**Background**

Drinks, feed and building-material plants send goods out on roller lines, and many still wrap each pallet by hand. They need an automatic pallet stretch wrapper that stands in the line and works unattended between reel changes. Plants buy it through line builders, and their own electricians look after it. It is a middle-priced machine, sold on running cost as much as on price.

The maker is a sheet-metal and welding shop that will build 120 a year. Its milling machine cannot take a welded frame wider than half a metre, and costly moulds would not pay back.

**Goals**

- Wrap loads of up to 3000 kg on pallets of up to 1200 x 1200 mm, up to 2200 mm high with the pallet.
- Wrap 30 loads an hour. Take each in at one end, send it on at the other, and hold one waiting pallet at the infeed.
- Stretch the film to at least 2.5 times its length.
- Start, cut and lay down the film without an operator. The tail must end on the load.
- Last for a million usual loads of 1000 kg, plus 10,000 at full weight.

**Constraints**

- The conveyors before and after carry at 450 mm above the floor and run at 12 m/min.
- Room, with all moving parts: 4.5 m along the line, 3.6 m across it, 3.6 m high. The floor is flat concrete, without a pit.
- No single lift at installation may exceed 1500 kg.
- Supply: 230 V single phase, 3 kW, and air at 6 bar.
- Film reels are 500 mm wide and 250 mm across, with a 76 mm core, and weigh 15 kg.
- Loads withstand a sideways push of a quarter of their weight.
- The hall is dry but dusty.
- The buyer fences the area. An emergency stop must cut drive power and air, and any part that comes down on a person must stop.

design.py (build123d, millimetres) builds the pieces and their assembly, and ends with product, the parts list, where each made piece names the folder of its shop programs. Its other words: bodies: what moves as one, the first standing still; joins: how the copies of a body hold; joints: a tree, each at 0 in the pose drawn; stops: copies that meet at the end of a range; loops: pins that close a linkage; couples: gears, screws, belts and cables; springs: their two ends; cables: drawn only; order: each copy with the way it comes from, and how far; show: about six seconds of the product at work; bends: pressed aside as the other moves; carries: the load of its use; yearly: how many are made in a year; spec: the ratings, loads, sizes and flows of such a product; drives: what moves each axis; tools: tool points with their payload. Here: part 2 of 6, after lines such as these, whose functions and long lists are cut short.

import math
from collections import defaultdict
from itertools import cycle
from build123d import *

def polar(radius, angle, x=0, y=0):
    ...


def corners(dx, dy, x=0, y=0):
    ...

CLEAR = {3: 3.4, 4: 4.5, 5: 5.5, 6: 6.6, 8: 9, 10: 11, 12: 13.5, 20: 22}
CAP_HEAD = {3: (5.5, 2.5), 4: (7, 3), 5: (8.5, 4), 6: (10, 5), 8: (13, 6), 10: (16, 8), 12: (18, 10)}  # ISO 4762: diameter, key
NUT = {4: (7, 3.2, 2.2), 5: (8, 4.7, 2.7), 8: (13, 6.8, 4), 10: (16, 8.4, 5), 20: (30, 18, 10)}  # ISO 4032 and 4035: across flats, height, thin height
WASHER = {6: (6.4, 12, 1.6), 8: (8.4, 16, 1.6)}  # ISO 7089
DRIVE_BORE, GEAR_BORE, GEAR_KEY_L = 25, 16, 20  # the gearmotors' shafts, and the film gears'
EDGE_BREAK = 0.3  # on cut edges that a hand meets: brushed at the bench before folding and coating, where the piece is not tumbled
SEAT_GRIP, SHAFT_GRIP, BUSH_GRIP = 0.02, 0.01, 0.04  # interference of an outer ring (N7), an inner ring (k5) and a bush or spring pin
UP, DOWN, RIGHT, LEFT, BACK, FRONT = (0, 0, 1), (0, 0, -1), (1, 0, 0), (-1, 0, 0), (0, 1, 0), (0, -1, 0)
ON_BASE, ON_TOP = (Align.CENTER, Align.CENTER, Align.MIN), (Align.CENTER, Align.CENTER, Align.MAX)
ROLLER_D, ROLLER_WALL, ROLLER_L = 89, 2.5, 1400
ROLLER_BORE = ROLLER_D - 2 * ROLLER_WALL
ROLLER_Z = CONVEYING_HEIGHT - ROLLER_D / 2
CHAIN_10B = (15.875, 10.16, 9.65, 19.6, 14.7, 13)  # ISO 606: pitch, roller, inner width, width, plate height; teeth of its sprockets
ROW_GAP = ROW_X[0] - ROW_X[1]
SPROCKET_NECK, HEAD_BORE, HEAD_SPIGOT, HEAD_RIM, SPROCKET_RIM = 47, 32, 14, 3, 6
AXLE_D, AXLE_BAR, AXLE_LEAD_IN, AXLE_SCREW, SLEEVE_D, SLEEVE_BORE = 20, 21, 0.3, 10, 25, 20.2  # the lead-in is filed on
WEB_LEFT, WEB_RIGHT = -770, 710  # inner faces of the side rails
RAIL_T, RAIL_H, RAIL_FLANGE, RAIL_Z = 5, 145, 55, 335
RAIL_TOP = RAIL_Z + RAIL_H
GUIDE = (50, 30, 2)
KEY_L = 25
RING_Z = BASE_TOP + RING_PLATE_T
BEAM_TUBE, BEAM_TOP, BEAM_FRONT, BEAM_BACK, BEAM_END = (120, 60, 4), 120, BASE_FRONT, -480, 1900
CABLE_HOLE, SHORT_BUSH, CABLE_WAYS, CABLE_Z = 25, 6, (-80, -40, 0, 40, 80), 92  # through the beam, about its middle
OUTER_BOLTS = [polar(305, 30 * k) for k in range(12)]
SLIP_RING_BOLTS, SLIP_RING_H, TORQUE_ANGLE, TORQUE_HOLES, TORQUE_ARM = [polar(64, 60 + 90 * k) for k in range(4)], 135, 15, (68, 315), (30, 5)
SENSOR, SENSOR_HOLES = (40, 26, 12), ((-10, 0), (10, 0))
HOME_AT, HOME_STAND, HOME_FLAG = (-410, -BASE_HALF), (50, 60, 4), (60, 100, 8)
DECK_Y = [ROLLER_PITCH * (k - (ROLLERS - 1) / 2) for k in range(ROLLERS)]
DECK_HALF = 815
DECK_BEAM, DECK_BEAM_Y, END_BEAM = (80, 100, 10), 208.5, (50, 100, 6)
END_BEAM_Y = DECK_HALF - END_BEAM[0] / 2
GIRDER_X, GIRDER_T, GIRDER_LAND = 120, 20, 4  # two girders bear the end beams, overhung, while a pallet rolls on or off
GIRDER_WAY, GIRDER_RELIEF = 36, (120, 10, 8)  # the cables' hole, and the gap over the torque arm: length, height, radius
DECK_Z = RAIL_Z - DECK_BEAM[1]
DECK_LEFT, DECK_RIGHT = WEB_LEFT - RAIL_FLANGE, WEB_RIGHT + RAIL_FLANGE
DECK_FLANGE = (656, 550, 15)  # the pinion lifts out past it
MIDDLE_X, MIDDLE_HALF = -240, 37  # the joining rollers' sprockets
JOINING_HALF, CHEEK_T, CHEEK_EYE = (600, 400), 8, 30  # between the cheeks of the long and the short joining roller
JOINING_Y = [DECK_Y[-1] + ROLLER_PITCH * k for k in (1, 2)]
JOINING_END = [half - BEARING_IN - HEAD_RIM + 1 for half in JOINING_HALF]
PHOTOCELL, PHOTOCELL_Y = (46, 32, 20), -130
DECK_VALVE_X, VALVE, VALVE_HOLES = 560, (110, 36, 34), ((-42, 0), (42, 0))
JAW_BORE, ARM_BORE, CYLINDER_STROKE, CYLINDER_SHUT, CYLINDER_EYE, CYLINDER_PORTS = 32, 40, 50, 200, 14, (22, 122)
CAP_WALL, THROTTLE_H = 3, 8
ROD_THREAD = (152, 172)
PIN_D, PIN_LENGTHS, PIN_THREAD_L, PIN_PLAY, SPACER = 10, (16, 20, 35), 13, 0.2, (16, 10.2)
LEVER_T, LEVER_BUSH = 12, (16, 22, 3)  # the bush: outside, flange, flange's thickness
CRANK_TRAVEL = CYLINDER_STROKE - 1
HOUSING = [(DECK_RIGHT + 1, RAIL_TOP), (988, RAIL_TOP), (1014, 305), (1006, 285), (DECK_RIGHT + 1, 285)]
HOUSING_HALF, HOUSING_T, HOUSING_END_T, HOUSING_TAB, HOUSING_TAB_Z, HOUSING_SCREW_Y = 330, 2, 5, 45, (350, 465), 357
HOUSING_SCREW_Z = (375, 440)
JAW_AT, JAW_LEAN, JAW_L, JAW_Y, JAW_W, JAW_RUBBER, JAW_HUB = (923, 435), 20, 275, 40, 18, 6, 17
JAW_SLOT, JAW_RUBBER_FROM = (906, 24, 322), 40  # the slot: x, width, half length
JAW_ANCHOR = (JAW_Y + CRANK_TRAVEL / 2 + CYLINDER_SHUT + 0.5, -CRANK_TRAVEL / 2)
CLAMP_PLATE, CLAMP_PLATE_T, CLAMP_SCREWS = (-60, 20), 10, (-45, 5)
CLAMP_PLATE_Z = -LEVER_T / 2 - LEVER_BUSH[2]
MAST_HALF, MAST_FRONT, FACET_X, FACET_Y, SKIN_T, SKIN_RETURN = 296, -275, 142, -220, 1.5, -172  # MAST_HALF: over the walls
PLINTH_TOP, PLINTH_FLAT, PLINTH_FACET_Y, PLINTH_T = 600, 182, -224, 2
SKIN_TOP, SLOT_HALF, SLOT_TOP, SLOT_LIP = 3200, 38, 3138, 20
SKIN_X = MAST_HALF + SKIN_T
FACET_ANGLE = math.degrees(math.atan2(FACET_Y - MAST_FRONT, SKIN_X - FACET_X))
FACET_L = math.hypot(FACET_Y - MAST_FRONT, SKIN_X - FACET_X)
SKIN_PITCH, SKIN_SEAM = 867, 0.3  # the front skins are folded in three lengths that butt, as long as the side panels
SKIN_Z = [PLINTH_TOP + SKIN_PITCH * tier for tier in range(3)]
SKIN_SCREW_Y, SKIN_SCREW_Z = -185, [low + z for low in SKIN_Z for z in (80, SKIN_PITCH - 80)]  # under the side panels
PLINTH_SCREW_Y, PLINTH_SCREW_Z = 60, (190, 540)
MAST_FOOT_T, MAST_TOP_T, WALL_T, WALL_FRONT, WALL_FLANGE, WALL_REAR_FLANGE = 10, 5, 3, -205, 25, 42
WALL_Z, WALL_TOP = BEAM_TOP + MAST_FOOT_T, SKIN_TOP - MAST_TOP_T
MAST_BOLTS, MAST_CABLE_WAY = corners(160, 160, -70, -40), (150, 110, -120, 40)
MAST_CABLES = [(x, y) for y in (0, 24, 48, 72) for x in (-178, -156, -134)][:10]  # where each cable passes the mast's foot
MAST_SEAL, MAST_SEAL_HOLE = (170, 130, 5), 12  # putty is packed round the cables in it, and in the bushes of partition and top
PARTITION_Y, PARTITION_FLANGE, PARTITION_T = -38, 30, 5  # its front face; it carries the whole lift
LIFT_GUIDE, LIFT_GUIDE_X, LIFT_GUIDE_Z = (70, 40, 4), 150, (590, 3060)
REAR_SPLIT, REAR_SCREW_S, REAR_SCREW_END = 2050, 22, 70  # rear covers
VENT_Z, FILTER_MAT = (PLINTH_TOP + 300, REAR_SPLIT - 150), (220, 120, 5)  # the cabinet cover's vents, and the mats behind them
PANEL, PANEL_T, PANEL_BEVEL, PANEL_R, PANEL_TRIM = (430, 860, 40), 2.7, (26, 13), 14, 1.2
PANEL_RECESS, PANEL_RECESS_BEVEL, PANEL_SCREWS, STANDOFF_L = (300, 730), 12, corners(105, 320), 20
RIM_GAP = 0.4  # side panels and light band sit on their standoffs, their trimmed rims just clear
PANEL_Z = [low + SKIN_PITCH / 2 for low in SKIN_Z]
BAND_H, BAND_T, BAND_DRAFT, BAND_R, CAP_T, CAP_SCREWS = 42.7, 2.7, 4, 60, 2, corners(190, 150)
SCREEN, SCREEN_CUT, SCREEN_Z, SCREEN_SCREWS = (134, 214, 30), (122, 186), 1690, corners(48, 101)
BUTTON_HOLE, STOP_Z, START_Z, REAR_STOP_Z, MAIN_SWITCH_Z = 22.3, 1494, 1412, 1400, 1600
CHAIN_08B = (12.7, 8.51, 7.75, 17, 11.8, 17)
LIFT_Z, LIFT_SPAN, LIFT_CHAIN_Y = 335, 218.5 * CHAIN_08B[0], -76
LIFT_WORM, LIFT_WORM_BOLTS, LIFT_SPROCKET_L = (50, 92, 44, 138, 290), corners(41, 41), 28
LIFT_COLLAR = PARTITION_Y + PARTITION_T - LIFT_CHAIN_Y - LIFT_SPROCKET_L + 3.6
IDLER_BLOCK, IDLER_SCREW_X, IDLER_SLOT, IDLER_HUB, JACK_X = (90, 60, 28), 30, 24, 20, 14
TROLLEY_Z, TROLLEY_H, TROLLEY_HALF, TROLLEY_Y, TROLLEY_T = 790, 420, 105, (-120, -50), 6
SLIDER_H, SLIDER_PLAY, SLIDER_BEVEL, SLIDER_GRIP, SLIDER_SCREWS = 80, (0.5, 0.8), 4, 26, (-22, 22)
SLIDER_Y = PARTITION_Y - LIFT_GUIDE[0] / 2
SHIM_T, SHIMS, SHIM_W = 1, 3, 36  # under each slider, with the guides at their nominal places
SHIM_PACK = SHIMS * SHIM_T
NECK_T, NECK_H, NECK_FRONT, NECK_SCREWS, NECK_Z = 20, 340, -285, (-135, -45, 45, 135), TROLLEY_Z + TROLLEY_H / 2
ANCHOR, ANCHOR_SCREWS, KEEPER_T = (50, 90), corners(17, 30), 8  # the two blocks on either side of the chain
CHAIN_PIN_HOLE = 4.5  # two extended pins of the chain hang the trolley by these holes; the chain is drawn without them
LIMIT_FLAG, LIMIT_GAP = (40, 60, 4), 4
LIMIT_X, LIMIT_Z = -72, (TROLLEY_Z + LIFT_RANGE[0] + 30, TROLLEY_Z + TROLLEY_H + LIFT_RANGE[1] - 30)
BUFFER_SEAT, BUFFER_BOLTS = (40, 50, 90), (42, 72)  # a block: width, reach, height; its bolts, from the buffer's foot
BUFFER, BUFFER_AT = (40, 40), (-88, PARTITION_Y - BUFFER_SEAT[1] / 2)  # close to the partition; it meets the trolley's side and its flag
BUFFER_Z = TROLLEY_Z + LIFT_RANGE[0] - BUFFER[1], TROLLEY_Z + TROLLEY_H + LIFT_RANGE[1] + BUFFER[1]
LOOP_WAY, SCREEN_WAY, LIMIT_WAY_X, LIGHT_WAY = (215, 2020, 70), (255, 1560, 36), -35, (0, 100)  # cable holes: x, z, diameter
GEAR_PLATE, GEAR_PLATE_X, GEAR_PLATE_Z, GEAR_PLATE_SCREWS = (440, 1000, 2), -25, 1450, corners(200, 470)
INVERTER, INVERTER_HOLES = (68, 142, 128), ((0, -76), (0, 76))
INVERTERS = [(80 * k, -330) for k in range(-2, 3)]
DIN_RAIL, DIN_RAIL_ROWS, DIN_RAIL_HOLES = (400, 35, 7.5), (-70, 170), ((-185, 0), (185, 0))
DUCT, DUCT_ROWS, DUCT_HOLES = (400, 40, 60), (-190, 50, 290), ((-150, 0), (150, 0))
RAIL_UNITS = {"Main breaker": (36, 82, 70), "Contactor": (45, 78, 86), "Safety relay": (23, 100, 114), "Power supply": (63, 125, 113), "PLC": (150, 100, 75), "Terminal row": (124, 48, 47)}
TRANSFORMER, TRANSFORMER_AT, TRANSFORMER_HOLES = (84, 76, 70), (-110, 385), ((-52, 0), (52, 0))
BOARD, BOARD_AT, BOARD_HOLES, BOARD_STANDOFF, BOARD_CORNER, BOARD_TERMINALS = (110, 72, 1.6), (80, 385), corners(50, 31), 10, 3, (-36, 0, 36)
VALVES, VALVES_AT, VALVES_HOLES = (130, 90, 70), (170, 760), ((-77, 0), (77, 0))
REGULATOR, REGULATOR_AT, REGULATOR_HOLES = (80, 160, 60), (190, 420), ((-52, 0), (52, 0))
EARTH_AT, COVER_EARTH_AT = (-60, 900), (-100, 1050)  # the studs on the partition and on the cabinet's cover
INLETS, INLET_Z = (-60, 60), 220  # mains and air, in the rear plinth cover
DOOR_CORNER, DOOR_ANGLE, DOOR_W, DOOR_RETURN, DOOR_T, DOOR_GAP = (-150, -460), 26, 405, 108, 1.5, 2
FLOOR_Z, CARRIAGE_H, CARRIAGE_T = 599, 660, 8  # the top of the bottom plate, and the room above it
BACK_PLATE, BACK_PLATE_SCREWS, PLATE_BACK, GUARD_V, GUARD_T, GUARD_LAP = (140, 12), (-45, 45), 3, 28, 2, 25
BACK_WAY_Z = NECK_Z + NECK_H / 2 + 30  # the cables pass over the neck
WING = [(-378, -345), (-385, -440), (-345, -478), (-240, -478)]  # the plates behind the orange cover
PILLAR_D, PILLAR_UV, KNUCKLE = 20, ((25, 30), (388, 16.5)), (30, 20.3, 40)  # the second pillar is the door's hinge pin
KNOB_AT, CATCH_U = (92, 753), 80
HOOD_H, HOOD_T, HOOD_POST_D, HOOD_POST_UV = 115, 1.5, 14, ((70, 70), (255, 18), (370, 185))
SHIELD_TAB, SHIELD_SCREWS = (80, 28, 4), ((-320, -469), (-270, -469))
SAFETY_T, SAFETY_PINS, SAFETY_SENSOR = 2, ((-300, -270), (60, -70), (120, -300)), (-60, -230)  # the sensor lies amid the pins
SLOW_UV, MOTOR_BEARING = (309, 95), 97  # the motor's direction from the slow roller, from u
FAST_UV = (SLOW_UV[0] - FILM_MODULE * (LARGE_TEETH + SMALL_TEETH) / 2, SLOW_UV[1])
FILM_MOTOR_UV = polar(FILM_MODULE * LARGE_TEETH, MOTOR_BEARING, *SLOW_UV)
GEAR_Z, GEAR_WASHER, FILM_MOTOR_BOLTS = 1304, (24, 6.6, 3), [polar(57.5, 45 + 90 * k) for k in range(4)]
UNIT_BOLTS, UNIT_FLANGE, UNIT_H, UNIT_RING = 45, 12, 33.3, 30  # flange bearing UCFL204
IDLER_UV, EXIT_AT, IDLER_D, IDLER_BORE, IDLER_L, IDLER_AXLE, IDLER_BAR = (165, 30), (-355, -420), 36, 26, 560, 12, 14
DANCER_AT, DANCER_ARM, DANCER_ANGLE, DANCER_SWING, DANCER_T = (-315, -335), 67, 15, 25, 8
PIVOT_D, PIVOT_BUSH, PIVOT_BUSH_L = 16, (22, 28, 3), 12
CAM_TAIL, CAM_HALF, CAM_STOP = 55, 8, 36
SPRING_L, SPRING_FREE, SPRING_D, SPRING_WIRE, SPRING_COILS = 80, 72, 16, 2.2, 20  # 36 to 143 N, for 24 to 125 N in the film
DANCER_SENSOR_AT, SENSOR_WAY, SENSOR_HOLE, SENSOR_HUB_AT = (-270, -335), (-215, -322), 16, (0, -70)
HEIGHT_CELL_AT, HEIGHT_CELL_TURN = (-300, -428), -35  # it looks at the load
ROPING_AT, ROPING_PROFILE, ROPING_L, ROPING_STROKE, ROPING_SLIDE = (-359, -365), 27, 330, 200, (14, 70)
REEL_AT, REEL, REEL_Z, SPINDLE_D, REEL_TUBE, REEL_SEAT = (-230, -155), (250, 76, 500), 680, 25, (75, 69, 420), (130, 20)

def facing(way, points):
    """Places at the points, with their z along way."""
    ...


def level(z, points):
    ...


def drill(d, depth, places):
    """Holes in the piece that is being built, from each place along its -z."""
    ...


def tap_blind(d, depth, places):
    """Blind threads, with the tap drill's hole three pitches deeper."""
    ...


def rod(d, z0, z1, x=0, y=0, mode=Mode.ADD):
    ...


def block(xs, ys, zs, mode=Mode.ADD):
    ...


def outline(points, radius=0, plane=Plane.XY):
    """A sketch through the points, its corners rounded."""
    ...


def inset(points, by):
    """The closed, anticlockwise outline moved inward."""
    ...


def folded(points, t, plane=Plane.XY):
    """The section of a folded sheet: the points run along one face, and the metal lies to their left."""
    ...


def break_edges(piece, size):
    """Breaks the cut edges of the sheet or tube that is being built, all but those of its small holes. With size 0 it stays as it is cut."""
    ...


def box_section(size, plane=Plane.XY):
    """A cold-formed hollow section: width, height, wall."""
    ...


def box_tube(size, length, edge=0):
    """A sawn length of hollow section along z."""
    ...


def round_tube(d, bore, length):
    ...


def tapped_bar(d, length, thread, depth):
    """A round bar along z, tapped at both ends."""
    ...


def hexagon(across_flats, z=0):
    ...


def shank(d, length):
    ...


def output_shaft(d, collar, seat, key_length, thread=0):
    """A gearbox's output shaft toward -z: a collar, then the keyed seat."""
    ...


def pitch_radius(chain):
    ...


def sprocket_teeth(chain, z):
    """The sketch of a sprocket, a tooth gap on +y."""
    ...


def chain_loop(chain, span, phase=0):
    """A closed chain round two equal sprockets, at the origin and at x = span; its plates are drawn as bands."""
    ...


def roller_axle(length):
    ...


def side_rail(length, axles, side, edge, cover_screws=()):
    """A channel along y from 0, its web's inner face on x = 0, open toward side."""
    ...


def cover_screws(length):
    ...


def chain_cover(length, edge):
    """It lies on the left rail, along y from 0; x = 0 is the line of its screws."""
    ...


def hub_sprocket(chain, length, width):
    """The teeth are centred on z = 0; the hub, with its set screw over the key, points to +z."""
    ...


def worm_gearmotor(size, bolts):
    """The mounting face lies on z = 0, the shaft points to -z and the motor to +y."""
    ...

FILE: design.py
def make_slip_ring_drum():
    lug = DECK_Z - RING_Z
    with BuildPart() as drum:
        rod(100, 20, SLIP_RING_H - 5)
        block((0, TORQUE_HOLES[0] + 12), (-14, 14), (lug - 12, lug))
        rod(48.2, 0, SLIP_RING_H, mode=Mode.SUBTRACT)
        drill(6, 12, [(TORQUE_HOLES[0], 0, lug)])
    return drum.part


def make_torque_arm():
    (w, t), (inner, outer) = TORQUE_ARM, TORQUE_HOLES
    with BuildPart() as arm:
        extrude(outline(corners((outer - inner + w) / 2, w / 2, (outer + inner) / 2), 6), t)
        drill(CLEAR[6], t, [(inner, 0, t), (outer, 0, t)])
    return arm.part


def screwed_box(size, holes, d):
    """A bought unit on z = 0, with through holes for its screws."""
    with BuildPart() as unit:
        extrude(outline(corners(size[0] / 2, size[1] / 2), 3), size[2])
        drill(CLEAR[d], size[2], level(size[2], holes))
    return unit.part


def make_inductive_sensor():
    return screwed_box(SENSOR, SENSOR_HOLES, 4)


def make_photocell():
    with BuildPart() as cell:
        add(screwed_box(PHOTOCELL, SENSOR_HOLES, 4))
        drill(12, 1, facing(LEFT, [(-PHOTOCELL[0] / 2, 0, PHOTOCELL[2] / 2)]))
    return cell.part


def make_clamp_valve():
    return screwed_box(VALVE, VALVE_HOLES, 4)


def make_sensor_stand():
    """Along z, y up."""
    with BuildPart() as tube:
        extrude(box_section(HOME_STAND), HOME_STAND[1] / 2, both=True)
        drill(4, HOME_STAND[2], facing(BACK, [(0, HOME_STAND[1] / 2, z) for z, _ in SENSOR_HOLES]))
    return tube.part


def make_home_flag():
    with BuildPart() as flag:
        extrude(outline(corners(HOME_FLAG[0] / 2, HOME_FLAG[1] / 2), 4), HOME_FLAG[2])
    return flag.part


# ---------------------------------------------------------------- Deck

def make_deck_flange():
    outside, bore, t = DECK_FLANGE
    with BuildPart() as flange:
        rod(outside, 0, t)
        drill(bore, t, [(0, 0, t)])
        drill(CLEAR[12], t, level(t, OUTER_BOLTS))
        drill(6, t, level(t, [polar(TORQUE_HOLES[1], TORQUE_ANGLE)]))
    return flange.part


def make_deck_beam():
    """Along z to the right, y up. Either one can carry the clamp's valve."""
    with BuildPart() as tube:
        extrude(box_section(DECK_BEAM), DECK_RIGHT - DECK_LEFT, dir=UP)
        drill(4, DECK_BEAM[2], facing(RIGHT, [(DECK_BEAM[0] / 2, 0, DECK_VALVE_X + x - DECK_LEFT) for x, _ in VALVE_HOLES]))
        break_edges(tube, EDGE_BREAK)
    return tube.part


def make_end_beam():
    return box_tube(END_BEAM, DECK_RIGHT - DECK_LEFT, EDGE_BREAK)


def girder_outline(*beams):
    """The sketch of a plate that stands between two beams, each a section and its y, and is coped to their round corners."""
    (_, start), (_, end) = beams
    h = DECK_BEAM[1]
    with BuildSketch() as sketch:
        with Locations(((start + end) / 2, 0)):
            Rectangle(end - start, h)
        for (w, _, wall), y in beams:
            corner = 2 * wall
            horn = corner - math.sqrt(corner ** 2 - (corner - GIRDER_LAND) ** 2)
            with Locations((y, 0)):
                RectangleRounded(w, h, corner, mode=Mode.SUBTRACT)
                Rectangle(w - 2 * horn, h, mode=Mode.SUBTRACT)
    return sketch.sketch


def make_middle_girder(edge=EDGE_BREAK):
    length, height, radius = GIRDER_RELIEF
    with BuildPart() as plate:
        with BuildSketch():
            add(girder_outline((DECK_BEAM, -DECK_BEAM_Y), (DECK_BEAM, DECK_BEAM_Y)))
            with Locations((0, -DECK_BEAM[1] / 2)):
                RectangleRounded(length, 2 * height, radius, mode=Mode.SUBTRACT)
        extrude(amount=GIRDER_T)
        drill(GIRDER_WAY, GIRDER_T, [(0, 0, GIRDER_T)])
        break_edges(plate, edge)
    return plate.part


def make_outer_girder(edge=EDGE_BREAK):
    with BuildPart() as plate:
        extrude(girder_outline((DECK_BEAM, DECK_BEAM_Y), (END_BEAM, END_BEAM_Y)), GIRDER_T)
        break_edges(plate, edge)
    return plate.part


def make_deck_chain_rail(edge=EDGE_BREAK):
    return side_rail(2 * DECK_HALF, [y + DECK_HALF for y in DECK_Y], -1, edge, cover_screws(2 * DECK_HALF))


def make_deck_plain_rail(edge=EDGE_BREAK):
    with BuildPart() as rail:
        add(side_rail(2 * DECK_HALF, [y + DECK_HALF for y in DECK_Y], 1, edge))
        drill(CLEAR[8], RAIL_T, facing(LEFT, [(0, DECK_HALF + side * HOUSING_SCREW_Y, z - RAIL_Z) for side in (-1, 1) for z in HOUSING_SCREW_Z]))
    return rail.part


def make_deck_cover(edge=EDGE_BREAK):
    return chain_cover(2 * DECK_HALF, edge)


def make_deck_guide():
    """Along z to the rear, y down."""
    with BuildPart() as tube:
        extrude(box_section(GUIDE), 2 * DECK_HALF, dir=UP)
        drill(4, GUIDE[2], facing(FRONT, [(x, -GUIDE[1] / 2, DECK_HALF + PHOTOCELL_Y) for x, _ in SENSOR_HOLES]))
    return tube.part


def cheek(k):
    """It reaches out from the end beam, under the rollers, to the axle of a joining roller at the origin."""
    root, low, under = DECK_HALF - JOINING_Y[k], DECK_Z + 10 - ROLLER_Z, RAIL_Z - 10 - ROLLER_Z
    with BuildPart() as plate:
        extrude(outline([(root, low), (-CHEEK_EYE, low + 40), (CHEEK_EYE, under + 30), (CHEEK_EYE, CHEEK_EYE), (-CHEEK_EYE, CHEEK_EYE), (-CHEEK_EYE, under + 20), (root + 20, under + 20), (root, under)], 5), CHEEK_T)
        drill(CLEAR[AXLE_SCREW], CHEEK_T, [(0, 0, CHEEK_T)])
    return plate.part


def make_outer_cheek():
    return cheek(0)


def make_inner_cheek():
    return cheek(1)


def make_middle_sprocket():
    with BuildPart() as head:
        rod(SPROCKET_NECK, -MIDDLE_HALF, MIDDLE_HALF)
        for side in (-1, 1):
            rod(ROLLER_D, side * (MIDDLE_HALF - SPROCKET_RIM), side * MIDDLE_HALF)
            rod(ROLLER_BORE - 0.2, side * MIDDLE_HALF, side * (MIDDLE_HALF + HEAD_SPIGOT / 2))
            extrude(sprocket_teeth(CHAIN_10B, side * ROW_GAP / 2), 4.5, both=True)
        rod(HEAD_BORE, -2 * MIDDLE_HALF, 2 * MIDDLE_HALF, mode=Mode.SUBTRACT)
    return head.part


def split_tube(end, side):
    """The tube on one side of a middle sprocket."""
    return round_tube(ROLLER_D, ROLLER_BORE, end - side * MIDDLE_X - MIDDLE_HALF)


def make_end_roller_left_tube():
    return split_tube(ROLLER_L / 2, -1)


def make_end_roller_right_tube():
    return split_tube(ROLLER_L / 2, 1)


def make_long_joining_left_tube():
    return split_tube(JOINING_END[0], -1)


def make_long_joining_right_tube():
    return split_tube(JOINING_END[0], 1)


def make_short_joining_left_tube():
    return split_tube(JOINING_END[1], -1)


def make_short_joining_right_tube():
    return split_tube(JOINING_END[1], 1)


def make_long_joining_axle():
    return roller_axle(2 * JOINING_HALF[0])


def make_short_joining_axle():
    return roller_axle(2 * JOINING_HALF[1])


# ---------------------------------------------------------------- Air cylinders and the film clamp

def make_air_cylinder(bore):
    """The rear eye lies on the origin, about z; the rod points to +x, the ports to +z."""
    (rear, front), cap = CYLINDER_PORTS, bore + 2 * CAP_WALL
    with BuildPart() as barrel:
        with Locations(Rot(0, 90, 0)):
            rod(cap, rear - 8, rear + 10)
            rod(bore + 1.6, rear + 10, front - 10)
            rod(cap, front - 10, front + 10)
            rod(26, front + 10, front + 24)
            rod(bore, rear + 10, front - 10, mode=Mode.SUBTRACT)
            rod(12.2, front - 10, front + 24, mode=Mode.SUBTRACT)
        block((0, rear - 8), (-11, 11), (-CYLINDER_EYE / 2, CYLINDER_EYE / 2))
        rod(22, -CYLINDER_EYE / 2, CYLINDER_EYE / 2)
        rod(PIN_D + 0.05, -CYLINDER_EYE, CYLINDER_EYE, mode=Mode.SUBTRACT)
        for x in CYLINDER_PORTS:
            rod(13, 12, cap / 2 + THROTTLE_H, x)  # throttle
    return barrel.part


def make_piston_rod(bore):
    rear, front = CYLINDER_PORTS
    with BuildPart() as piston:
        with Locations(Rot(0, 90, 0)):
            rod(bore - 0.2, rear + 10, front - 10 - CYLINDER_STROKE)
            rod(12, rear + 10, ROD_THREAD[0])
            rod(10, *ROD_THREAD)
    return piston.part


def make_rod_end():
    """The eye lies on the origin, the shank toward -x."""
    start = ROD_THREAD[0] - CYLINDER_SHUT
    with BuildPart() as end:
        extrude(Plane.YZ * hexagon(17, start), 16)
        with Locations(Rot(0, 90, 0)):
            rod(13, start + 16, -10)
            rod(10, start, start + 24, mode=Mode.SUBTRACT)
        rod(28, -5, 5)
        rod(15, -CYLINDER_EYE / 2, CYLINDER_EYE / 2)
        rod(PIN_D + 0.05, -CYLINDER_EYE, CYLINDER_EYE, mode=Mode.SUBTRACT)
    return end.part


def make_shoulder_screw(length):
    """ISO 7379; the shoulder seats on z = 0."""
    with BuildPart() as screw:
        revolve(shank(8, PIN_THREAD_L), Axis.Z)
        rod(PIN_D - 0.02, 0, length)
        rod(16, length, length + 7)
        extrude(hexagon(5, length + 7), -4, mode=Mode.SUBTRACT)
    return screw.part


def make_anchor_spacer():
    return round_tube(*SPACER, PIN_LENGTHS[2] - CYLINDER_EYE - PIN_PLAY)


def make_crank_spacer():
    return round_tube(*SPACER, PIN_LENGTHS[1] - CYLINDER_EYE - PIN_PLAY)


def flanged_bush(bore, size, length):
    """The flange lies on z = 0."""
    outside, flange, t = size
    with BuildPart() as bush:
        rod(flange, 0, t)
        rod(outside + BUSH_GRIP, t, length)
        rod(bore + 0.04, 0, length, mode=Mode.SUBTRACT)
    return bush.part


def make_lever_bush():
    return flanged_bush(PIN_D, LEVER_BUSH, PIN_LENGTHS[0] - PIN_PLAY)


def jaw(side):
    """The pivot lies on the origin; the blade points to +y, and the film lies toward -x times side."""
    edge, crank = JAW_RUBBER - JAW_Y, CRANK_TRAVEL / 2
    with BuildPart() as lever:
        points = [(edge, 4), (-12, -JAW_HUB), (crank - 5, -crank - 13), (crank + 13, -crank - 13), (crank + 13, 5 - crank), (12, JAW_HUB), (edge + JAW_W, 34), (edge + JAW_W - 4, JAW_L), (edge, JAW_L)]
        extrude(outline([(side * x, y) for x, y in points], 5), LEVER_T)
        drill(LEVER_BUSH[0], LEVER_T, [(0, 0, LEVER_T)])
        drill(8, LEVER_T, [(side * crank, -crank, LEVER_T)])
    return lever.part


def make_front_jaw():
    return jaw(1)


def make_rear_jaw():
    return jaw(-1)


def make_jaw_rubber():
    with BuildPart() as strip:
        extrude(outline(corners(LEVER_T / 2, (JAW_L - JAW_RUBBER_FROM) / 2 - 4), 1), JAW_RUBBER)
    return strip.part


def make_clamp_plate(edge=EDGE_BREAK):
    """x lies along the deck, y along the shut jaws; the pins stand on z = 0."""
    half, (low, high), t = HOUSING_HALF - HOUSING_END_T, CLAMP_PLATE, CLAMP_PLATE_T
    with BuildPart() as plate:
        extrude(outline(corners(half, (high - low) / 2, 0, (high + low) / 2), 1), -t)
        drill(8, t, [(side * x, y, 0) for side in (-1, 1) for x, y in ((JAW_Y, 0), JAW_ANCHOR)])
        for side in (-1, 1):
            tap_blind(5, 12, facing((side, 0, 0), [(side * half, y, -t / 2) for y in CLAMP_SCREWS]))
        break_edges(plate, edge)
    return plate.part


def clamp_frame():
    """x points to the front, y along the shut jaws, z along their pivots toward the deck."""
    return Pos(JAW_AT[0], 0, JAW_AT[1]) * Rot(0, -JAW_LEAN, 0) * Plane((0, 0, 0), x_dir=FRONT, z_dir=LEFT).location


def make_clamp_housing(edge=EDGE_BREAK):
    """The origin lies at its upper, inner edge."""
    x0, z0 = HOUSING[0]
    with BuildPart() as housing:
        extrude(folded([(x - x0, z - z0) for x, z in HOUSING[3::-1]], HOUSING_T, Plane.XZ), HOUSING_HALF, both=True)
        with BuildSketch():
            with Locations((JAW_SLOT[0] - x0, 0)):
                RectangleRounded(JAW_SLOT[1], 2 * JAW_SLOT[2], 4)
        extrude(amount=-HOUSING_T, mode=Mode.SUBTRACT)
        break_edges(housing, edge)
    return housing.part


def housing_end(side, edge):
    """An end wall with a tab for the rail's web; its outer face lies on y = 0, and the origin on the web at the rail's top."""
    x0, t = WEB_RIGHT + RAIL_T, HOUSING_END_T
    inner = [(x - x0, z - RAIL_TOP) for x, z in inset(HOUSING[::-1], HOUSING_T)]
    wall = [(HOUSING[0][0] - x0, inner[0][1]), *inner[1:4], (HOUSING[0][0] - x0, inner[3][1])]
    low, high = (z - RAIL_TOP for z in HOUSING_TAB_Z)
    with BuildPart() as end:
        extrude(outline(wall, 3, Plane.XZ), t, dir=(0, -side, 0))
        extrude(folded([(0, side * HOUSING_TAB), (0, -side * t), (HOUSING[0][0] - x0 + 5, -side * t)][::side], t, Plane.XY.offset(low)), high - low, dir=UP)
        drill(CLEAR[8], t, facing(LEFT, [(0, side * (HOUSING_SCREW_Y - HOUSING_HALF), z - RAIL_TOP) for z in HOUSING_SCREW_Z]))
        screws = [point(clamp_frame(), 0, y, CLAMP_PLATE_Z - CLAMP_PLATE_T / 2) for y in CLAMP_SCREWS]
        drill(CLEAR[5], t, facing((0, side, 0), [(x - x0, 0, z - RAIL_TOP) for x, _, z in screws]))
        break_edges(end, edge)
    return end.part


def make_front_housing_end(edge=EDGE_BREAK):
    return housing_end(-1, edge)


def make_rear_housing_end(edge=EDGE_BREAK):
    return housing_end(1, edge)


# ---------------------------------------------------------------- Mast

def mast_plan(by=0):
    """The mast's eight corners, moved inward."""
    half = [(FACET_X, MAST_FRONT), (SKIN_X, FACET_Y), (SKIN_X, -FACET_Y), (FACET_X, -MAST_FRONT)]
    return inset(half + [(-x, -y) for x, y in half], by)


def on_facet(side, rear, s, z):
    """A place on a facet, s from its outer edge: z points outward and y up."""
    x, y = polar(-s, FACET_ANGLE, SKIN_X, FACET_Y)
    nx, ny = polar(1, FACET_ANGLE - 90)
    normal = Vector(side * nx, -ny if rear else ny)
    return Plane((side * x, -y if rear else y, z), x_dir=Vector(UP).cross(normal), z_dir=normal).location


def on_partition(x, z, rear=False):
    """A place on the partition: z points away from it and y up."""
    return Plane((x, PARTITION_Y + PARTITION_T * rear, z), x_dir=LEFT if rear else RIGHT, z_dir=BACK if rear else FRONT).location


def rear_screws():
    return [z for low, high in ((PLINTH_TOP, REAR_SPLIT), (REAR_SPLIT, SKIN_TOP)) for z in (low + REAR_SCREW_END, (low + high) / 2, high - REAR_SCREW_END)]


def mast_cable_way():
    w, h, x, y = MAST_CABLE_WAY
    return outline(corners(w / 2, h / 2, x, y), 20)


def make_mast_foot():
    t = MAST_FOOT_T
    with BuildPart() as plate:
        extrude(outline(mast_plan(SKIN_T), 4) & outline(corners(MAST_HALF, -MAST_FRONT - 6)), t)
        drill(CLEAR[12], t, level(t, MAST_BOLTS))
        extrude(mast_cable_way(), t, mode=Mode.SUBTRACT)
    return plate.part


def make_mast_seal():
    """A rubber sheet on the mast's foot, with a hole for each cable."""
    w, h, t = MAST_SEAL
    with BuildPart() as seal:
        extrude(outline(corners(w / 2, h / 2, *MAST_CABLE_WAY[2:]), 6), t)
        drill(MAST_SEAL_HOLE, t, level(t, MAST_CABLES))
    return seal.part


def make_mast_top(edge=EDGE_BREAK):
    t = MAST_TOP_T
    with BuildPart() as plate:
        extrude(outline(mast_plan(SKIN_T), 4), t)
        drill(5, t, level(t, CAP_SCREWS))
        drill(CLEAR[8], t, [(JACK_X, PARTITION_Y - IDLER_BLOCK[2] / 2, t)])
        drill(CABLE_HOLE, t, level(t, [LIGHT_WAY]))
        half, tongue, y = LIFT_GUIDE_X + 2, TROLLEY_HALF - TROLLEY_T - LIMIT_FLAG[0] - 4, TROLLEY_Y[0] - 4
        way_in = [(-16, MAST_FRONT), (16, MAST_FRONT), (16, y), (half, y), (half, PARTITION_Y - 2), (tongue, PARTITION_Y - 2), (tongue, y + 30)]
        extrude(outline(way_in + [(-x, y) for x, y in way_in[:1:-1]], 1), t, mode=Mode.SUBTRACT)  # the trolley's way in
        break_edges(plate, edge)
    return plate.part


def mast_wall(side):
    """Its rear flange lies under the rear covers."""
    corner = mast_plan(SKIN_T)[2]
    points = [(MAST_HALF - WALL_FLANGE, WALL_FRONT), (MAST_HALF, WALL_FRONT), corner, polar(WALL_REAR_FLANGE, 180 - FACET_ANGLE, *corner)]
    screws = [(SKIN_SCREW_Y, z) for z in SKIN_SCREW_Z] + [(way * PLINTH_SCREW_Y, z) for way in (-1, 1) for z in PLINTH_SCREW_Z] + [(y, mid + z) for mid in PANEL_Z for y, z in PANEL_SCREWS]
    with BuildPart() as wall:
        extrude(folded([(side * x, y) for x, y in points][::side], WALL_T), WALL_TOP - WALL_Z, dir=UP)
        drill(5, WALL_T, facing((side, 0, 0), [(side * MAST_HALF, y, z - WALL_Z) for y, z in screws]))
        drill(5, WALL_T + SKIN_T, [on_facet(side, True, REAR_SCREW_S, z - WALL_Z) for z in rear_screws()])
    return wall.part


def make_left_mast_wall():
    return mast_wall(-1)


def make_right_mast_wall():
    return mast_wall(1)


def partition_ways():
    return [LOOP_WAY, SCREEN_WAY] + [(LIMIT_WAY_X, z, CABLE_HOLE) for z in LIMIT_Z]


def make_partition():
    half, y, t = MAST_HALF - WALL_T, PARTITION_Y, PARTITION_T
    holes = lambda d, spots: drill(d, t, [on_partition(x, z - WALL_Z) for x, z in spots])
    with BuildPart() as partition:
        extrude(folded([(-half, y + PARTITION_FLANGE), (-half, y), (half, y), (half, y + PARTITION_FLANGE)], t), WALL_TOP - WALL_Z, dir=UP)
        holes(40, [(0, LIFT_Z)])
        holes(CLEAR[8], [(x, LIFT_Z + z) for x, z in LIFT_WORM_BOLTS] + buffer_bolts())
        holes(5, [(GEAR_PLATE_X + x, GEAR_PLATE_Z + z) for x, z in GEAR_PLATE_SCREWS] + [(at[0] + x, at[1]) for at, spots in ((VALVES_AT, VALVES_HOLES), (REGULATOR_AT, REGULATOR_HOLES)) for x, _ in spots])
        holes(4, [(LIMIT_X, z + dz) for z in LIMIT_Z for dz, _ in SENSOR_HOLES])
        holes(CLEAR[5], [EARTH_AT])
        for x, z, d in partition_ways():
            holes(d, [(x, z)])
        with BuildSketch(Plane(on_partition(0, LIFT_Z + LIFT_SPAN - WALL_Z))):
            with Locations((-IDLER_SCREW_X, 0), (IDLER_SCREW_X, 0)):
                SlotCenterToCenter(IDLER_SLOT, CLEAR[8], 90)
        extrude(amount=-t, mode=Mode.SUBTRACT)
    return partition.part


def make_lift_guide():
    """A channel along z, open toward -x; the back of its web lies on x = 0."""
    w, flange, t = LIFT_GUIDE
    with BuildPart() as guide:
        extrude(folded([(-flange, -w / 2), (0, -w / 2), (0, w / 2), (-flange, w / 2)], t), LIFT_GUIDE_Z[1] - LIFT_GUIDE_Z[0], dir=UP)
    return guide.part


def make_buffer_seat():
    """The buffer stands on the origin; the block's back is bolted to the partition from behind."""
    w, reach, h = BUFFER_SEAT
    with BuildPart() as seat:
        Box(w, reach, h, align=ON_TOP)
        tap_blind(8, 24, [(0, 0, 0)] + facing(BACK, [(0, reach / 2, -z) for z in BUFFER_BOLTS]))
    return seat.part


def buffer_bolts():
    return [(BUFFER_AT[0], z + side * dz) for side, z in zip((-1, 1), BUFFER_Z) for dz in BUFFER_BOLTS]


def make_buffer():
    with BuildPart() as buffer:
        rod(BUFFER[0], 0, BUFFER[1])
        fillet(buffer.edges().sort_by(Axis.Z)[-1], 6)
        rod(8, -20, 0)
    return buffer.part


def front_skin(side, tier, edge):
    """From the slot over a facet to the side wall. Above the slot it reaches to the middle."""
    low, high = SKIN_Z[tier], min(SKIN_Z[tier] + SKIN_PITCH - SKIN_SEAM, SKIN_TOP)
    points = [(SLOT_HALF, MAST_FRONT + SLOT_LIP), (SLOT_HALF, MAST_FRONT), (FACET_X, MAST_FRONT), (SKIN_X, FACET_Y), (SKIN_X, SKIN_RETURN)]
    slot, top, relief = SLOT_TOP - low, high - low, SLOT_HALF + 2 * SKIN_T + 2
    on_it = lambda heights: [z - low for z in heights if low < z < high]
    with BuildPart() as skin:
        extrude(folded([(side * x, y) for x, y in points][::side], SKIN_T), top, dir=UP)
        drill(CLEAR[5], SKIN_T, facing((side, 0, 0), [(side * SKIN_X, SKIN_SCREW_Y, z) for z in on_it(SKIN_SCREW_Z)]))
        if high > SLOT_TOP:
            block((0, side * relief), (MAST_FRONT, MAST_FRONT + SLOT_LIP), (slot - 3, top), Mode.SUBTRACT)
            block((side * SKIN_SEAM / 2, side * relief), (MAST_FRONT, MAST_FRONT + SKIN_T), (slot, top))
        if side > 0:
            for z in on_it((STOP_Z, START_Z)):
                drill(BUTTON_HOLE, SKIN_T, [on_facet(1, False, FACET_L / 2 - 10, z)])
            for screen in (on_facet(1, False, FACET_L / 2, z) for z in on_it([SCREEN_Z])):
                extrude(outline(corners(SCREEN_CUT[0] / 2, SCREEN_CUT[1] / 2), 2, Plane(screen)), -SKIN_T, mode=Mode.SUBTRACT)
                drill(CLEAR[3], SKIN_T, [screen * Pos(x, y) for x, y in SCREEN_SCREWS])
        break_edges(skin, edge)
    return skin.part


def make_left_skin(edge=EDGE_BREAK):
    return front_skin(-1, 0, edge)


def make_upper_left_skin(edge=EDGE_BREAK):
    return front_skin(-1, 2, edge)


def make_lower_right_skin(edge=EDGE_BREAK):
    return front_skin(1, 0, edge)


def make_middle_right_skin(edge=EDGE_BREAK):
    return front_skin(1, 1, edge)


def make_upper_right_skin(edge=EDGE_BREAK):
    return front_skin(1, 2, edge)


def rear_cover(low, high, edge):
    with BuildPart() as cover:
        extrude(folded(mast_plan()[2:6], SKIN_T), high - low - 1, dir=UP)
        drill(CLEAR[5], SKIN_T, [on_facet(side, True, REAR_SCREW_S, z - low) for side in (-1, 1) for z in rear_screws() if low < z < high])
        break_edges(cover, edge)
    return cover.part


def make_upper_rear_cover(edge=EDGE_BREAK):
    return rear_cover(REAR_SPLIT, SKIN_TOP, edge)


def make_cabinet_cover(edge=EDGE_BREAK):
    """Vents at its foot and head cool the inverters."""
    with BuildPart() as cover:
        add(rear_cover(PLINTH_TOP, REAR_SPLIT, 0))
        drill(BUTTON_HOLE, SKIN_T, facing(BACK, [(0, -MAST_FRONT, z - PLINTH_TOP) for z in (REAR_STOP_Z, MAIN_SWITCH_Z)]))
        drill(CLEAR[5], SKIN_T, facing(BACK, [(COVER_EARTH_AT[0], -MAST_FRONT, COVER_EARTH_AT[1] - PLINTH_TOP)]))
        with BuildSketch(Plane.XZ.offset(MAST_FRONT)):
            with Locations(*[(0, z - PLINTH_TOP) for z in VENT_Z]), GridLocations(110, 20, 2, 6):
                SlotOverall(90, 6)
        extrude(amount=SKIN_T, mode=Mode.SUBTRACT)
        break_edges(cover, edge)
    return cover.part


def make_filter_mat():
    w, h, t = FILTER_MAT
    with BuildPart() as mat:
        extrude(outline(corners(w / 2, h / 2), 4), t)
    return mat.part


def make_front_plinth_cover(edge=EDGE_BREAK):
    x = MAST_HALF + PLINTH_T
    half = [(PLINTH_FLAT, MAST_FRONT), (x, PLINTH_FACET_Y), (x, -0.5)]
    with BuildPart() as cover:
        extrude(folded([(-px, py) for px, py in half[::-1]] + half, PLINTH_T), PLINTH_TOP - BEAM_TOP - 1, dir=UP)
        for side in (-1, 1):
            drill(CLEAR[5], PLINTH_T, facing((side, 0, 0), [(side * x, -PLINTH_SCREW_Y, z - BEAM_TOP) for z in PLINTH_SCREW_Z]))
        break_edges(cover, edge)
    return cover.part


def make_rear_plinth_cover(edge=EDGE_BREAK):
    with BuildPart() as cover:
        add(make_front_plinth_cover(edge))
        drill(BUTTON_HOLE, PLINTH_T, facing(FRONT, [(x, MAST_FRONT, INLET_Z - BEAM_TOP) for x in INLETS]))
    return cover.part

def panel_body(wall=0):
    """The side panel as a solid on z = 0, smaller all round by wall; a bevelled frame round a sunk field."""
    (w, h, high), (bx, by), (rw, rh) = PANEL, PANEL_BEVEL, PANEL_RECESS
    floor = STANDOFF_L - SKIN_T + PANEL_T
    side = lambda size, bevel, z: size - 2 * bevel * z / high - 2 * wall * math.hypot(1, bevel / high)
    field = lambda size, z: size - 2 * PANEL_RECESS_BEVEL * (high - z) / (high - floor) + 2 * wall * math.hypot(1, PANEL_RECESS_BEVEL / (high - floor))
    with BuildPart() as body:
        loft([outline(corners(side(w, bx, z) / 2, side(h, by, z) / 2), PANEL_R - wall, Plane.XY.offset(z)) for z in (0, high - wall)], ruled=True)
        fillet(body.edges().group_by(Axis.Z)[-1], 7 - wall)
        loft([outline(corners(field(rw, z) / 2, field(rh, z) / 2), PANEL_R + wall, Plane.XY.offset(z)) for z in (floor - wall, high - wall)], ruled=True, mode=Mode.SUBTRACT)
        fillet(body.faces().filter_by(Plane.XY).sort_by(Axis.Z)[-1].inner_wires()[0].edges(), 7 - wall)
        fillet(body.faces().filter_by(Plane.XY).sort_by(Axis.Z)[1].edges(), 4 + wall)
    return body.part


def make_side_panel():
    with BuildPart() as panel:
        add(panel_body())
        add(panel_body(PANEL_T), mode=Mode.SUBTRACT)
        block((PANEL_TRIM - PANEL[0] / 2, PANEL[0] / 2 - PANEL_TRIM), (-PANEL[1] / 2, PANEL[1] / 2), (RIM_GAP, PANEL[2]), Mode.INTERSECT)
        drill(CLEAR[6], PANEL[2], level(PANEL[2], PANEL_SCREWS))
    return panel.part


def band_body(wall=0):
    with BuildPart() as body:
        loft([outline(mast_plan(wall + BAND_DRAFT * z / BAND_H), BAND_R - wall, Plane.XY.offset(z)) for z in (0, BAND_H - wall)], ruled=True)
        fillet(body.edges().group_by(Axis.Z)[-1], 7 - wall)
    return body.part


def make_light_band():
    with BuildPart() as band:
        add(band_body())
        add(band_body(BAND_T), mode=Mode.SUBTRACT)
        split(bisect_by=Plane.XY.offset(RIM_GAP))
        drill(CLEAR[6], BAND_H, level(BAND_H, CAP_SCREWS))
    return band.part


def make_mast_cap(edge=EDGE_BREAK):
    with BuildPart() as cap:
        extrude(outline(mast_plan(BAND_DRAFT), BAND_R), CAP_T)
        drill(CLEAR[5], CAP_T, level(CAP_T, CAP_SCREWS))
        break_edges(cap, edge)
    return cap.part


def make_led_strip():
    with BuildPart() as strip:
        extrude(outline(mast_plan(30), BAND_R), 12)
        extrude(outline(mast_plan(38), BAND_R - 8), 12, mode=Mode.SUBTRACT)
    return strip.part


def make_standoff(d, length):
    """A hexagon standoff on z = 0, its stud toward -z."""
    with BuildPart() as standoff:
        extrude(hexagon(NUT[5][0] if d == 5 else 5.5), length)
        rod(d, -6, 0)
        drill(d, 8, [(0, 0, length)])
    return standoff.part


def make_touch_screen():
    """The bezel lies on z = 0, the case behind it."""
    with BuildPart() as screen:
        extrude(outline(corners(SCREEN[0] / 2, SCREEN[1] / 2), 5), 7)
        extrude(outline(corners(SCREEN_CUT[0] / 2 - 0.5, SCREEN_CUT[1] / 2 - 0.5), 2), -SCREEN[2])
        extrude(outline(corners(44, 78), 1, Plane.XY.offset(7)), -1, mode=Mode.SUBTRACT)
        drill(3, 5, facing(DOWN, level(0, SCREEN_SCREWS)))
    return screen.part


def make_panel_unit(head_d, head_h):
    """A button, switch or inlet for a 22 mm hole; its head lies on z = 0."""
    with BuildPart() as unit:
        rod(head_d, head_h / 2, head_h)
        fillet(unit.edges().sort_by(Axis.Z)[-1], head_h / 4)
        rod(min(head_d, 29), 0, head_h / 2)
        rod(22, -14, 0)
        rod(19, -40, -14)
    return unit.part


def make_panel_nut():
    with BuildPart() as nut:
        extrude(hexagon(27), 5)
        rod(22, 0, 5, mode=Mode.SUBTRACT)
    return nut.part


def make_cable_gland():
    with BuildPart() as gland:
        extrude(hexagon(27), 18)
        rod(22, -12, 24)
        rod(13, -12, 24, mode=Mode.SUBTRACT)
    return gland.part


# ---------------------------------------------------------------- Lift

def make_lift_gearmotor():
    return worm_gearmotor(LIFT_WORM, LIFT_WORM_BOLTS)


def make_lift_gearmotor_shaft():
    return output_shaft(DRIVE_BORE, LIFT_COLLAR, LIFT_SPROCKET_L + 1, KEY_L)


def make_lift_sprocket():
    return hub_sprocket(CHAIN_08B, LIFT_SPROCKET_L, 7.2)


def make_lift_chain():
    return chain_loop(CHAIN_08B, LIFT_SPAN)


def make_idler_sprocket():
    with BuildPart() as sprocket:
        extrude(sprocket_teeth(CHAIN_08B, 0), 3.6, both=True)
        rod(44, -6, 6)
        rod(22, -6, 6, mode=Mode.SUBTRACT)
    return sprocket.part


def make_idler_hub():
    with BuildPart() as hub:
        rod(22, -IDLER_HUB / 2, IDLER_HUB / 2)
        rod(12.1, -IDLER_HUB, IDLER_HUB, mode=Mode.SUBTRACT)
    return hub.part


def make_idler_block():
    """It lies on the partition at z = 0, y up; a screw from the mast's top draws it up."""
    w, h, t = IDLER_BLOCK
    with BuildPart() as slide:
        block((-w / 2, w / 2), (-h / 2, h / 2), (0, t))
        drill(12, t, [(0, 0, t)])
        drill(8, t, [(-IDLER_SCREW_X, 0, t), (IDLER_SCREW_X, 0, t)])
        tap_blind(8, 22 + IDLER_SLOT / 2, facing(BACK, [(JACK_X, h / 2, t / 2)]))
    return slide.part


def slider_heights():
    return SLIDER_H / 2, TROLLEY_H - SLIDER_H / 2


def make_trolley():
    (front, back), half, t = TROLLEY_Y, TROLLEY_HALF, TROLLEY_T
    with BuildPart() as trolley:
        extrude(folded([(-half, back), (-half, front), (half, front), (half, back)], t), TROLLEY_H, dir=UP)
        drill(6, 2 * half, facing(RIGHT, [(half, SLIDER_Y, z + dz) for z in slider_heights() for dz in SLIDER_SCREWS]))
        drill(CLEAR[6], t, facing(FRONT, [(pitch_radius(CHAIN_08B) + x, front, TROLLEY_H / 2 + z) for x, z in ANCHOR_SCREWS]))
    return trolley.part


def make_limit_flag():
    w, h, t = LIMIT_FLAG
    with BuildPart() as flag:
        extrude(outline(corners(w / 2, h / 2), 2), t)
    return flag.part


def make_slider_shim():
    with BuildPart() as shim:
        extrude(outline(corners(SHIM_W / 2, SLIDER_H / 2), 3), SHIM_T)
        drill(CLEAR[6], SHIM_T, [(0, y, SHIM_T) for y in SLIDER_SCREWS])
    return shim.part


def make_slider():
    """It lies on its shims at z = 0; x runs across the guide, y along it."""
    half, high = LIFT_GUIDE[0] / 2 - LIFT_GUIDE[2] - SLIDER_PLAY[0], LIFT_GUIDE_X - LIFT_GUIDE[2] - TROLLEY_HALF - SHIM_PACK - SLIDER_PLAY[1]
    with BuildPart() as slider:
        extrude(outline(corners(half, SLIDER_H / 2)), high)
        chamfer(slider.edges().filter_by(Axis.Y).group_by(Axis.Z)[-1], SLIDER_BEVEL)
        drill(CLEAR[6], high, [(0, y, high) for y in SLIDER_SCREWS])
        drill(WASHER[6][1] + 1, high - SLIDER_GRIP, [(0, y, high) for y in SLIDER_SCREWS])
    return slider.part


def make_neck():
    """x runs from the trolley to the carriage, y up."""
    reach = TROLLEY_Y[0] - NECK_FRONT
    with BuildPart() as neck:
        extrude(outline(corners(reach / 2, NECK_H / 2, reach / 2), 1), NECK_T / 2, both=True)
        extrude(outline(corners(35, 100, reach / 2 - 10), 25), NECK_T, both=True, mode=Mode.SUBTRACT)
        tap_blind(10, 24, facing(RIGHT, [(reach, y, 0) for y in NECK_SCREWS]))
    return neck.part


def anchor_block(t, hole):
    with BuildPart() as plate:
        extrude(outline(corners(ANCHOR[0] / 2, ANCHOR[1] / 2), 3), t)
        drill(hole, t, level(t, ANCHOR_SCREWS))
        drill(CHAIN_PIN_HOLE, t, [(0, side * CHAIN_08B[0], t) for side in (-1, 1)])
    return plate.part


def anchor_depth():
    return LIFT_CHAIN_Y - CHAIN_08B[3] / 2 - TROLLEY_Y[0] - TROLLEY_T


def make_chain_anchor():
    return anchor_block(anchor_depth(), CLEAR[6])


def make_chain_keeper():
    return anchor_block(KEEPER_T, 6)


# ---------------------------------------------------------------- Electrics and air

def gear_plate_holes():
    groups = [(INVERTERS, INVERTER_HOLES), ([(0, z) for z in DIN_RAIL_ROWS], DIN_RAIL_HOLES), ([(0, z) for z in DUCT_ROWS], DUCT_HOLES), ([TRANSFORMER_AT], TRANSFORMER_HOLES)]
    return [(x + dx, y + dy) for spots, holes in groups for x, y in spots for dx, dy in holes]


def make_mounting_plate():
    w, h, t = GEAR_PLATE
    with BuildPart() as plate:
        extrude(outline(corners(w / 2, h / 2), 6), t)
        drill(CLEAR[5], t, level(t, GEAR_PLATE_SCREWS))
        drill(4, t, level(t, gear_plate_holes()))
        drill(3, t, [(BOARD_AT[0] + x, BOARD_AT[1] + y, t) for x, y in BOARD_HOLES])
    return plate.part


def footed_box(size, holes, d):
    """A bought unit on z = 0, with a lug for each of its screws."""
    with BuildPart() as unit:
        extrude(outline(corners(size[0] / 2, size[1] / 2), 4), size[2])
        extrude(outline(corners(max(abs(holes[0][0]) + 8, 14), max(abs(holes[0][1]) + 8, 14)), 4), 3)
        drill(CLEAR[d], 3, level(3, holes))
    return unit.part


def make_inverter():
    w, h, deep = INVERTER
    with BuildPart() as inverter:
        add(footed_box(INVERTER, INVERTER_HOLES, 4))
        block((-w / 2 + 8, w / 2 - 8), (10, h / 2 - 14), (deep, deep + 6))  # keypad
        block((-w / 2 + 4, w / 2 - 4), (-h / 2, 26 - h / 2), (deep - 24, deep), Mode.SUBTRACT)  # terminals
    return inverter.part


def make_heater_transformer():
    return footed_box(TRANSFORMER, TRANSFORMER_HOLES, 4)


def make_valve_island():
    return footed_box(VALVES, VALVES_HOLES, 5)


def make_filter_regulator():
    w, h, deep = REGULATOR
    with BuildPart() as unit:
        add(footed_box((w, 50, deep), REGULATOR_HOLES, 5))
        with Locations(Pos(0, 0, deep / 2) * Rot(-90, 0, 0)):
            rod(44, -h / 2 - 20, 0)  # bowl
            rod(36, 0, h / 2 - 20)  # knob
        rod(40, deep, deep + 14)  # gauge
    return unit.part


def make_din_rail():
    """EN 60715 top hat, 35 x 7.5."""
    length, w, h = DIN_RAIL
    half = [(13.5, 0), (13.5, h - 1), (w / 2, h - 1), (w / 2, h), (12.5, h), (12.5, 1)]
    with BuildPart() as rail:
        extrude(outline(half + [(-y, z) for y, z in half[::-1]], plane=Plane.YZ), length / 2, both=True)
        drill(CLEAR[4], 1, level(1, DIN_RAIL_HOLES))
    return rail.part


def make_rail_unit(name):
    """Its foot hooks round the lips of the rail, whose back lies on z = 0."""
    (w, h, deep), (_, rail, top) = RAIL_UNITS[name], DIN_RAIL
    with BuildPart() as unit:
        block((-w / 2, w / 2), (-h / 2, h / 2), (top - 4, 0.65 * deep))
        block((-w / 2, w / 2), (-h / 2 + 14, h / 2 - 14), (0.65 * deep, deep))
        block((-w / 2, w / 2), (-rail / 2, rail / 2), (top - 1, top), Mode.SUBTRACT)
        block((-w / 2, w / 2), (0.6 - rail / 2, rail / 2 - 0.6), (0, top), Mode.SUBTRACT)
    return unit.part


def make_cable_duct():
    length, w, h = DUCT
    with BuildPart() as duct:
        block((-length / 2, length / 2), (-w / 2, w / 2), (0, h))
        block((-length / 2, length / 2), (2 - w / 2, w / 2 - 2), (3, h), Mode.SUBTRACT)
        with Locations((0, 0, h)), GridLocations(40, 0, 9, 1):
            Box(14, w, h - 14, align=ON_TOP, mode=Mode.SUBTRACT)
        drill(CLEAR[4], 3, level(3, DUCT_HOLES))
    return duct.part


def make_relay_board():
    w, h, t = BOARD
    with BuildPart() as board:
        extrude(outline(corners(w / 2, h / 2), BOARD_CORNER), t)
        drill(3.2, t, level(t, BOARD_HOLES))
    return board.part


# ---------------------------------------------------------------- Carriage

def uv(u, v):
    return polar(v, DOOR_ANGLE + 90, *polar(u, DOOR_ANGLE, *DOOR_CORNER))


def at_back(u, y):
    """Where a line square to the door reaches y."""
    return uv(u, (y - uv(u, 0)[1]) / math.cos(math.radians(DOOR_ANGLE)))


def drive_plan():
    """The outline that both plates and the hood share, from the door's near corner round to the mast."""
    return [uv(0, 0), uv(DOOR_W, 0), at_back(DOOR_W, PLATE_BACK), (-BACK_PLATE[0] / 2 - 5, PLATE_BACK)]


def film_motor_bolts():
    return [uv(FILM_MOTOR_UV[0] + u, FILM_MOTOR_UV[1] + v) for u, v in FILM_MOTOR_BOLTS]


def floor_plan():
    return drive_plan() + [(-290, -90), (-330, -200), *WING, uv(0, DOOR_RETURN + 4)]


def hood_plan():
    return drive_plan() + [(-90, -200), uv(0, DOOR_RETURN + 22)]


def unit_bolts():
    return [uv(u, v + side * UNIT_BOLTS) for u, v in (SLOW_UV, FAST_UV) for side in (-1, 1)]


def cam_stops():
    """Two screw heads end the dancer's swing."""
    reach = CAM_HALF + CAP_HEAD[6][0] / 2
    return [polar(side * reach, -turn, *polar(CAM_STOP, -90 - turn, *DANCER_AT)) for side, turn in ((1, 0), (-1, DANCER_SWING))]


def spring_posts():
    return (DANCER_AT[0], DANCER_AT[1] - CAM_TAIL), (DANCER_AT[0] + SPRING_L + 5, DANCER_AT[1] - CAM_TAIL)


def shared_holes(t):
    """The holes that the bottom and the top plate both have."""
    drill(CLEAR[8], t, level(t, [uv(*p) for p in PILLAR_UV]))
    drill(CLEAR[6], t, level(t, [uv(*IDLER_UV), EXIT_AT]))
    drill(36, t, level(t, [uv(*SLOW_UV), uv(*FAST_UV)]))
    drill(10, t, level(t, unit_bolts()))
    drill(PIVOT_BUSH[0], t, level(t, [DANCER_AT]))
    drill(6, t, level(t, SHIELD_SCREWS))


def make_bottom_plate(edge=EDGE_BREAK):
    t = CARRIAGE_T
    with BuildPart() as plate:
        extrude(outline(floor_plan(), 3), t)
        shared_holes(t)
        drill(CLEAR[8], t, level(t, [REEL_AT]))
        drill(8, t, level(t, SAFETY_PINS))
        drill(12, t, level(t, [SAFETY_SENSOR]))
        drill(CLEAR[5], t, [(ROPING_AT[0], ROPING_AT[1] + y, t) for y in (-8, 8)])
        drill(4, t, level(t, [uv(CATCH_U + u, DOOR_T + SENSOR[1] / 2) for u, _ in SENSOR_HOLES] + [(SENSOR_HUB_AT[0] + x, SENSOR_HUB_AT[1]) for x, _ in VALVE_HOLES]))
        break_edges(plate, edge)
    return plate.part


def make_top_plate(edge=EDGE_BREAK):
    t = CARRIAGE_T
    with BuildPart() as plate:
        extrude(outline(hood_plan()[:-1] + [(-160, -280), (-230, -300), (-330, -300), *WING, uv(0, DOOR_RETURN + 4)], 3), t)
        shared_holes(t)
        drill(CLEAR[6], t, level(t, [uv(*p) for p in HOOD_POST_UV] + [(x, -BACK_PLATE[1] / 2) for x in BACK_PLATE_SCREWS]))
        drill(36, t, level(t, [uv(*FILM_MOTOR_UV)]))
        drill(CLEAR[8], t, level(t, film_motor_bolts()))
        drill(6, t, level(t, cam_stops()))
        drill(5, t, level(t, spring_posts()[1:]))
        drill(4, t, level(t, [polar(dx, turn, *spot) for spot, turn in ((DANCER_SENSOR_AT, 0), (HEIGHT_CELL_AT, HEIGHT_CELL_TURN)) for dx, _ in SENSOR_HOLES]))
        drill(SENSOR_HOLE, t, level(t, [SENSOR_WAY]))
        break_edges(plate, edge)
    return plate.part


def make_back_plate():
    """It stands on the bottom plate; y is up, and z = 0 lies on the neck."""
    w, t = BACK_PLATE
    with BuildPart() as plate:
        extrude(outline(corners(w / 2, CARRIAGE_H / 2, 0, CARRIAGE_H / 2), 1), t)
        drill(CLEAR[10], t, [(0, NECK_Z - FLOOR_Z + y, t) for y in NECK_SCREWS])
        extrude(outline(corners(40, 24, 0, BACK_WAY_Z - FLOOR_Z), 10), t, mode=Mode.SUBTRACT)
        tap_blind(6, 14, facing(BACK, [(x, CARRIAGE_H, t / 2) for x in BACK_PLATE_SCREWS]))
    return plate.part


def make_side_guard(edge=EDGE_BREAK):
    """It braces the bottom plate, and its front edge stops the open door."""
    with BuildPart() as guard:
        extrude(folded([uv(DOOR_W - 2, GUARD_V), at_back(DOOR_W - 2, GUARD_T), (BACK_PLATE[0] / 2 - GUARD_LAP, GUARD_T)], GUARD_T), CARRIAGE_H - 1, dir=UP)
        break_edges(guard, edge)
    return guard.part


def make_pillar():
    return tapped_bar(PILLAR_D, CARRIAGE_H, 8, 16)


def make_hood_post():
    return tapped_bar(HOOD_POST_D, HOOD_H - HOOD_T, 6, 12)


def make_hood(edge=EDGE_BREAK):
    """The lid lies under z = 0; its walls are folded down, except the one beside the reel."""
    plan, t = hood_plan(), HOOD_T
    lid = inset(plan, 2 * t)
    with BuildPart() as hood:
        extrude(outline(lid), -t)
        for k in (0, 1, 2, 3, 5):
            a, b = Vector(lid[k]), Vector(lid[(k + 1) % len(lid)])
            run = (b - a).normalized()
            cut = Plane(a + run * t, x_dir=run.cross(Vector(UP)), z_dir=-run)
            extrude(folded([(2 * t, -HOOD_H), (2 * t, 0), (-1, 0)], t, cut) & outline([(0, 1), (0, -HOOD_H), (3 * t, -HOOD_H), (3 * t, 1)], plane=cut), (b - a).length - 2 * t, dir=run)
        drill(CLEAR[6], t, level(0, [uv(*p) for p in HOOD_POST_UV]))
        break_edges(hood, edge)
    return hood.part


def hood_wall_line():
    a, b = (Vector(p) for p in inset(hood_plan(), 2 * HOOD_T)[4:6])
    return a, b


def make_hood_wall():
    a, b = hood_wall_line()
    with BuildPart() as wall:
        extrude(outline(corners((b - a).length / 2 - 3, HOOD_H / 2, (b - a).length / 2, -HOOD_H / 2), 1), HOOD_T)
    return wall.part
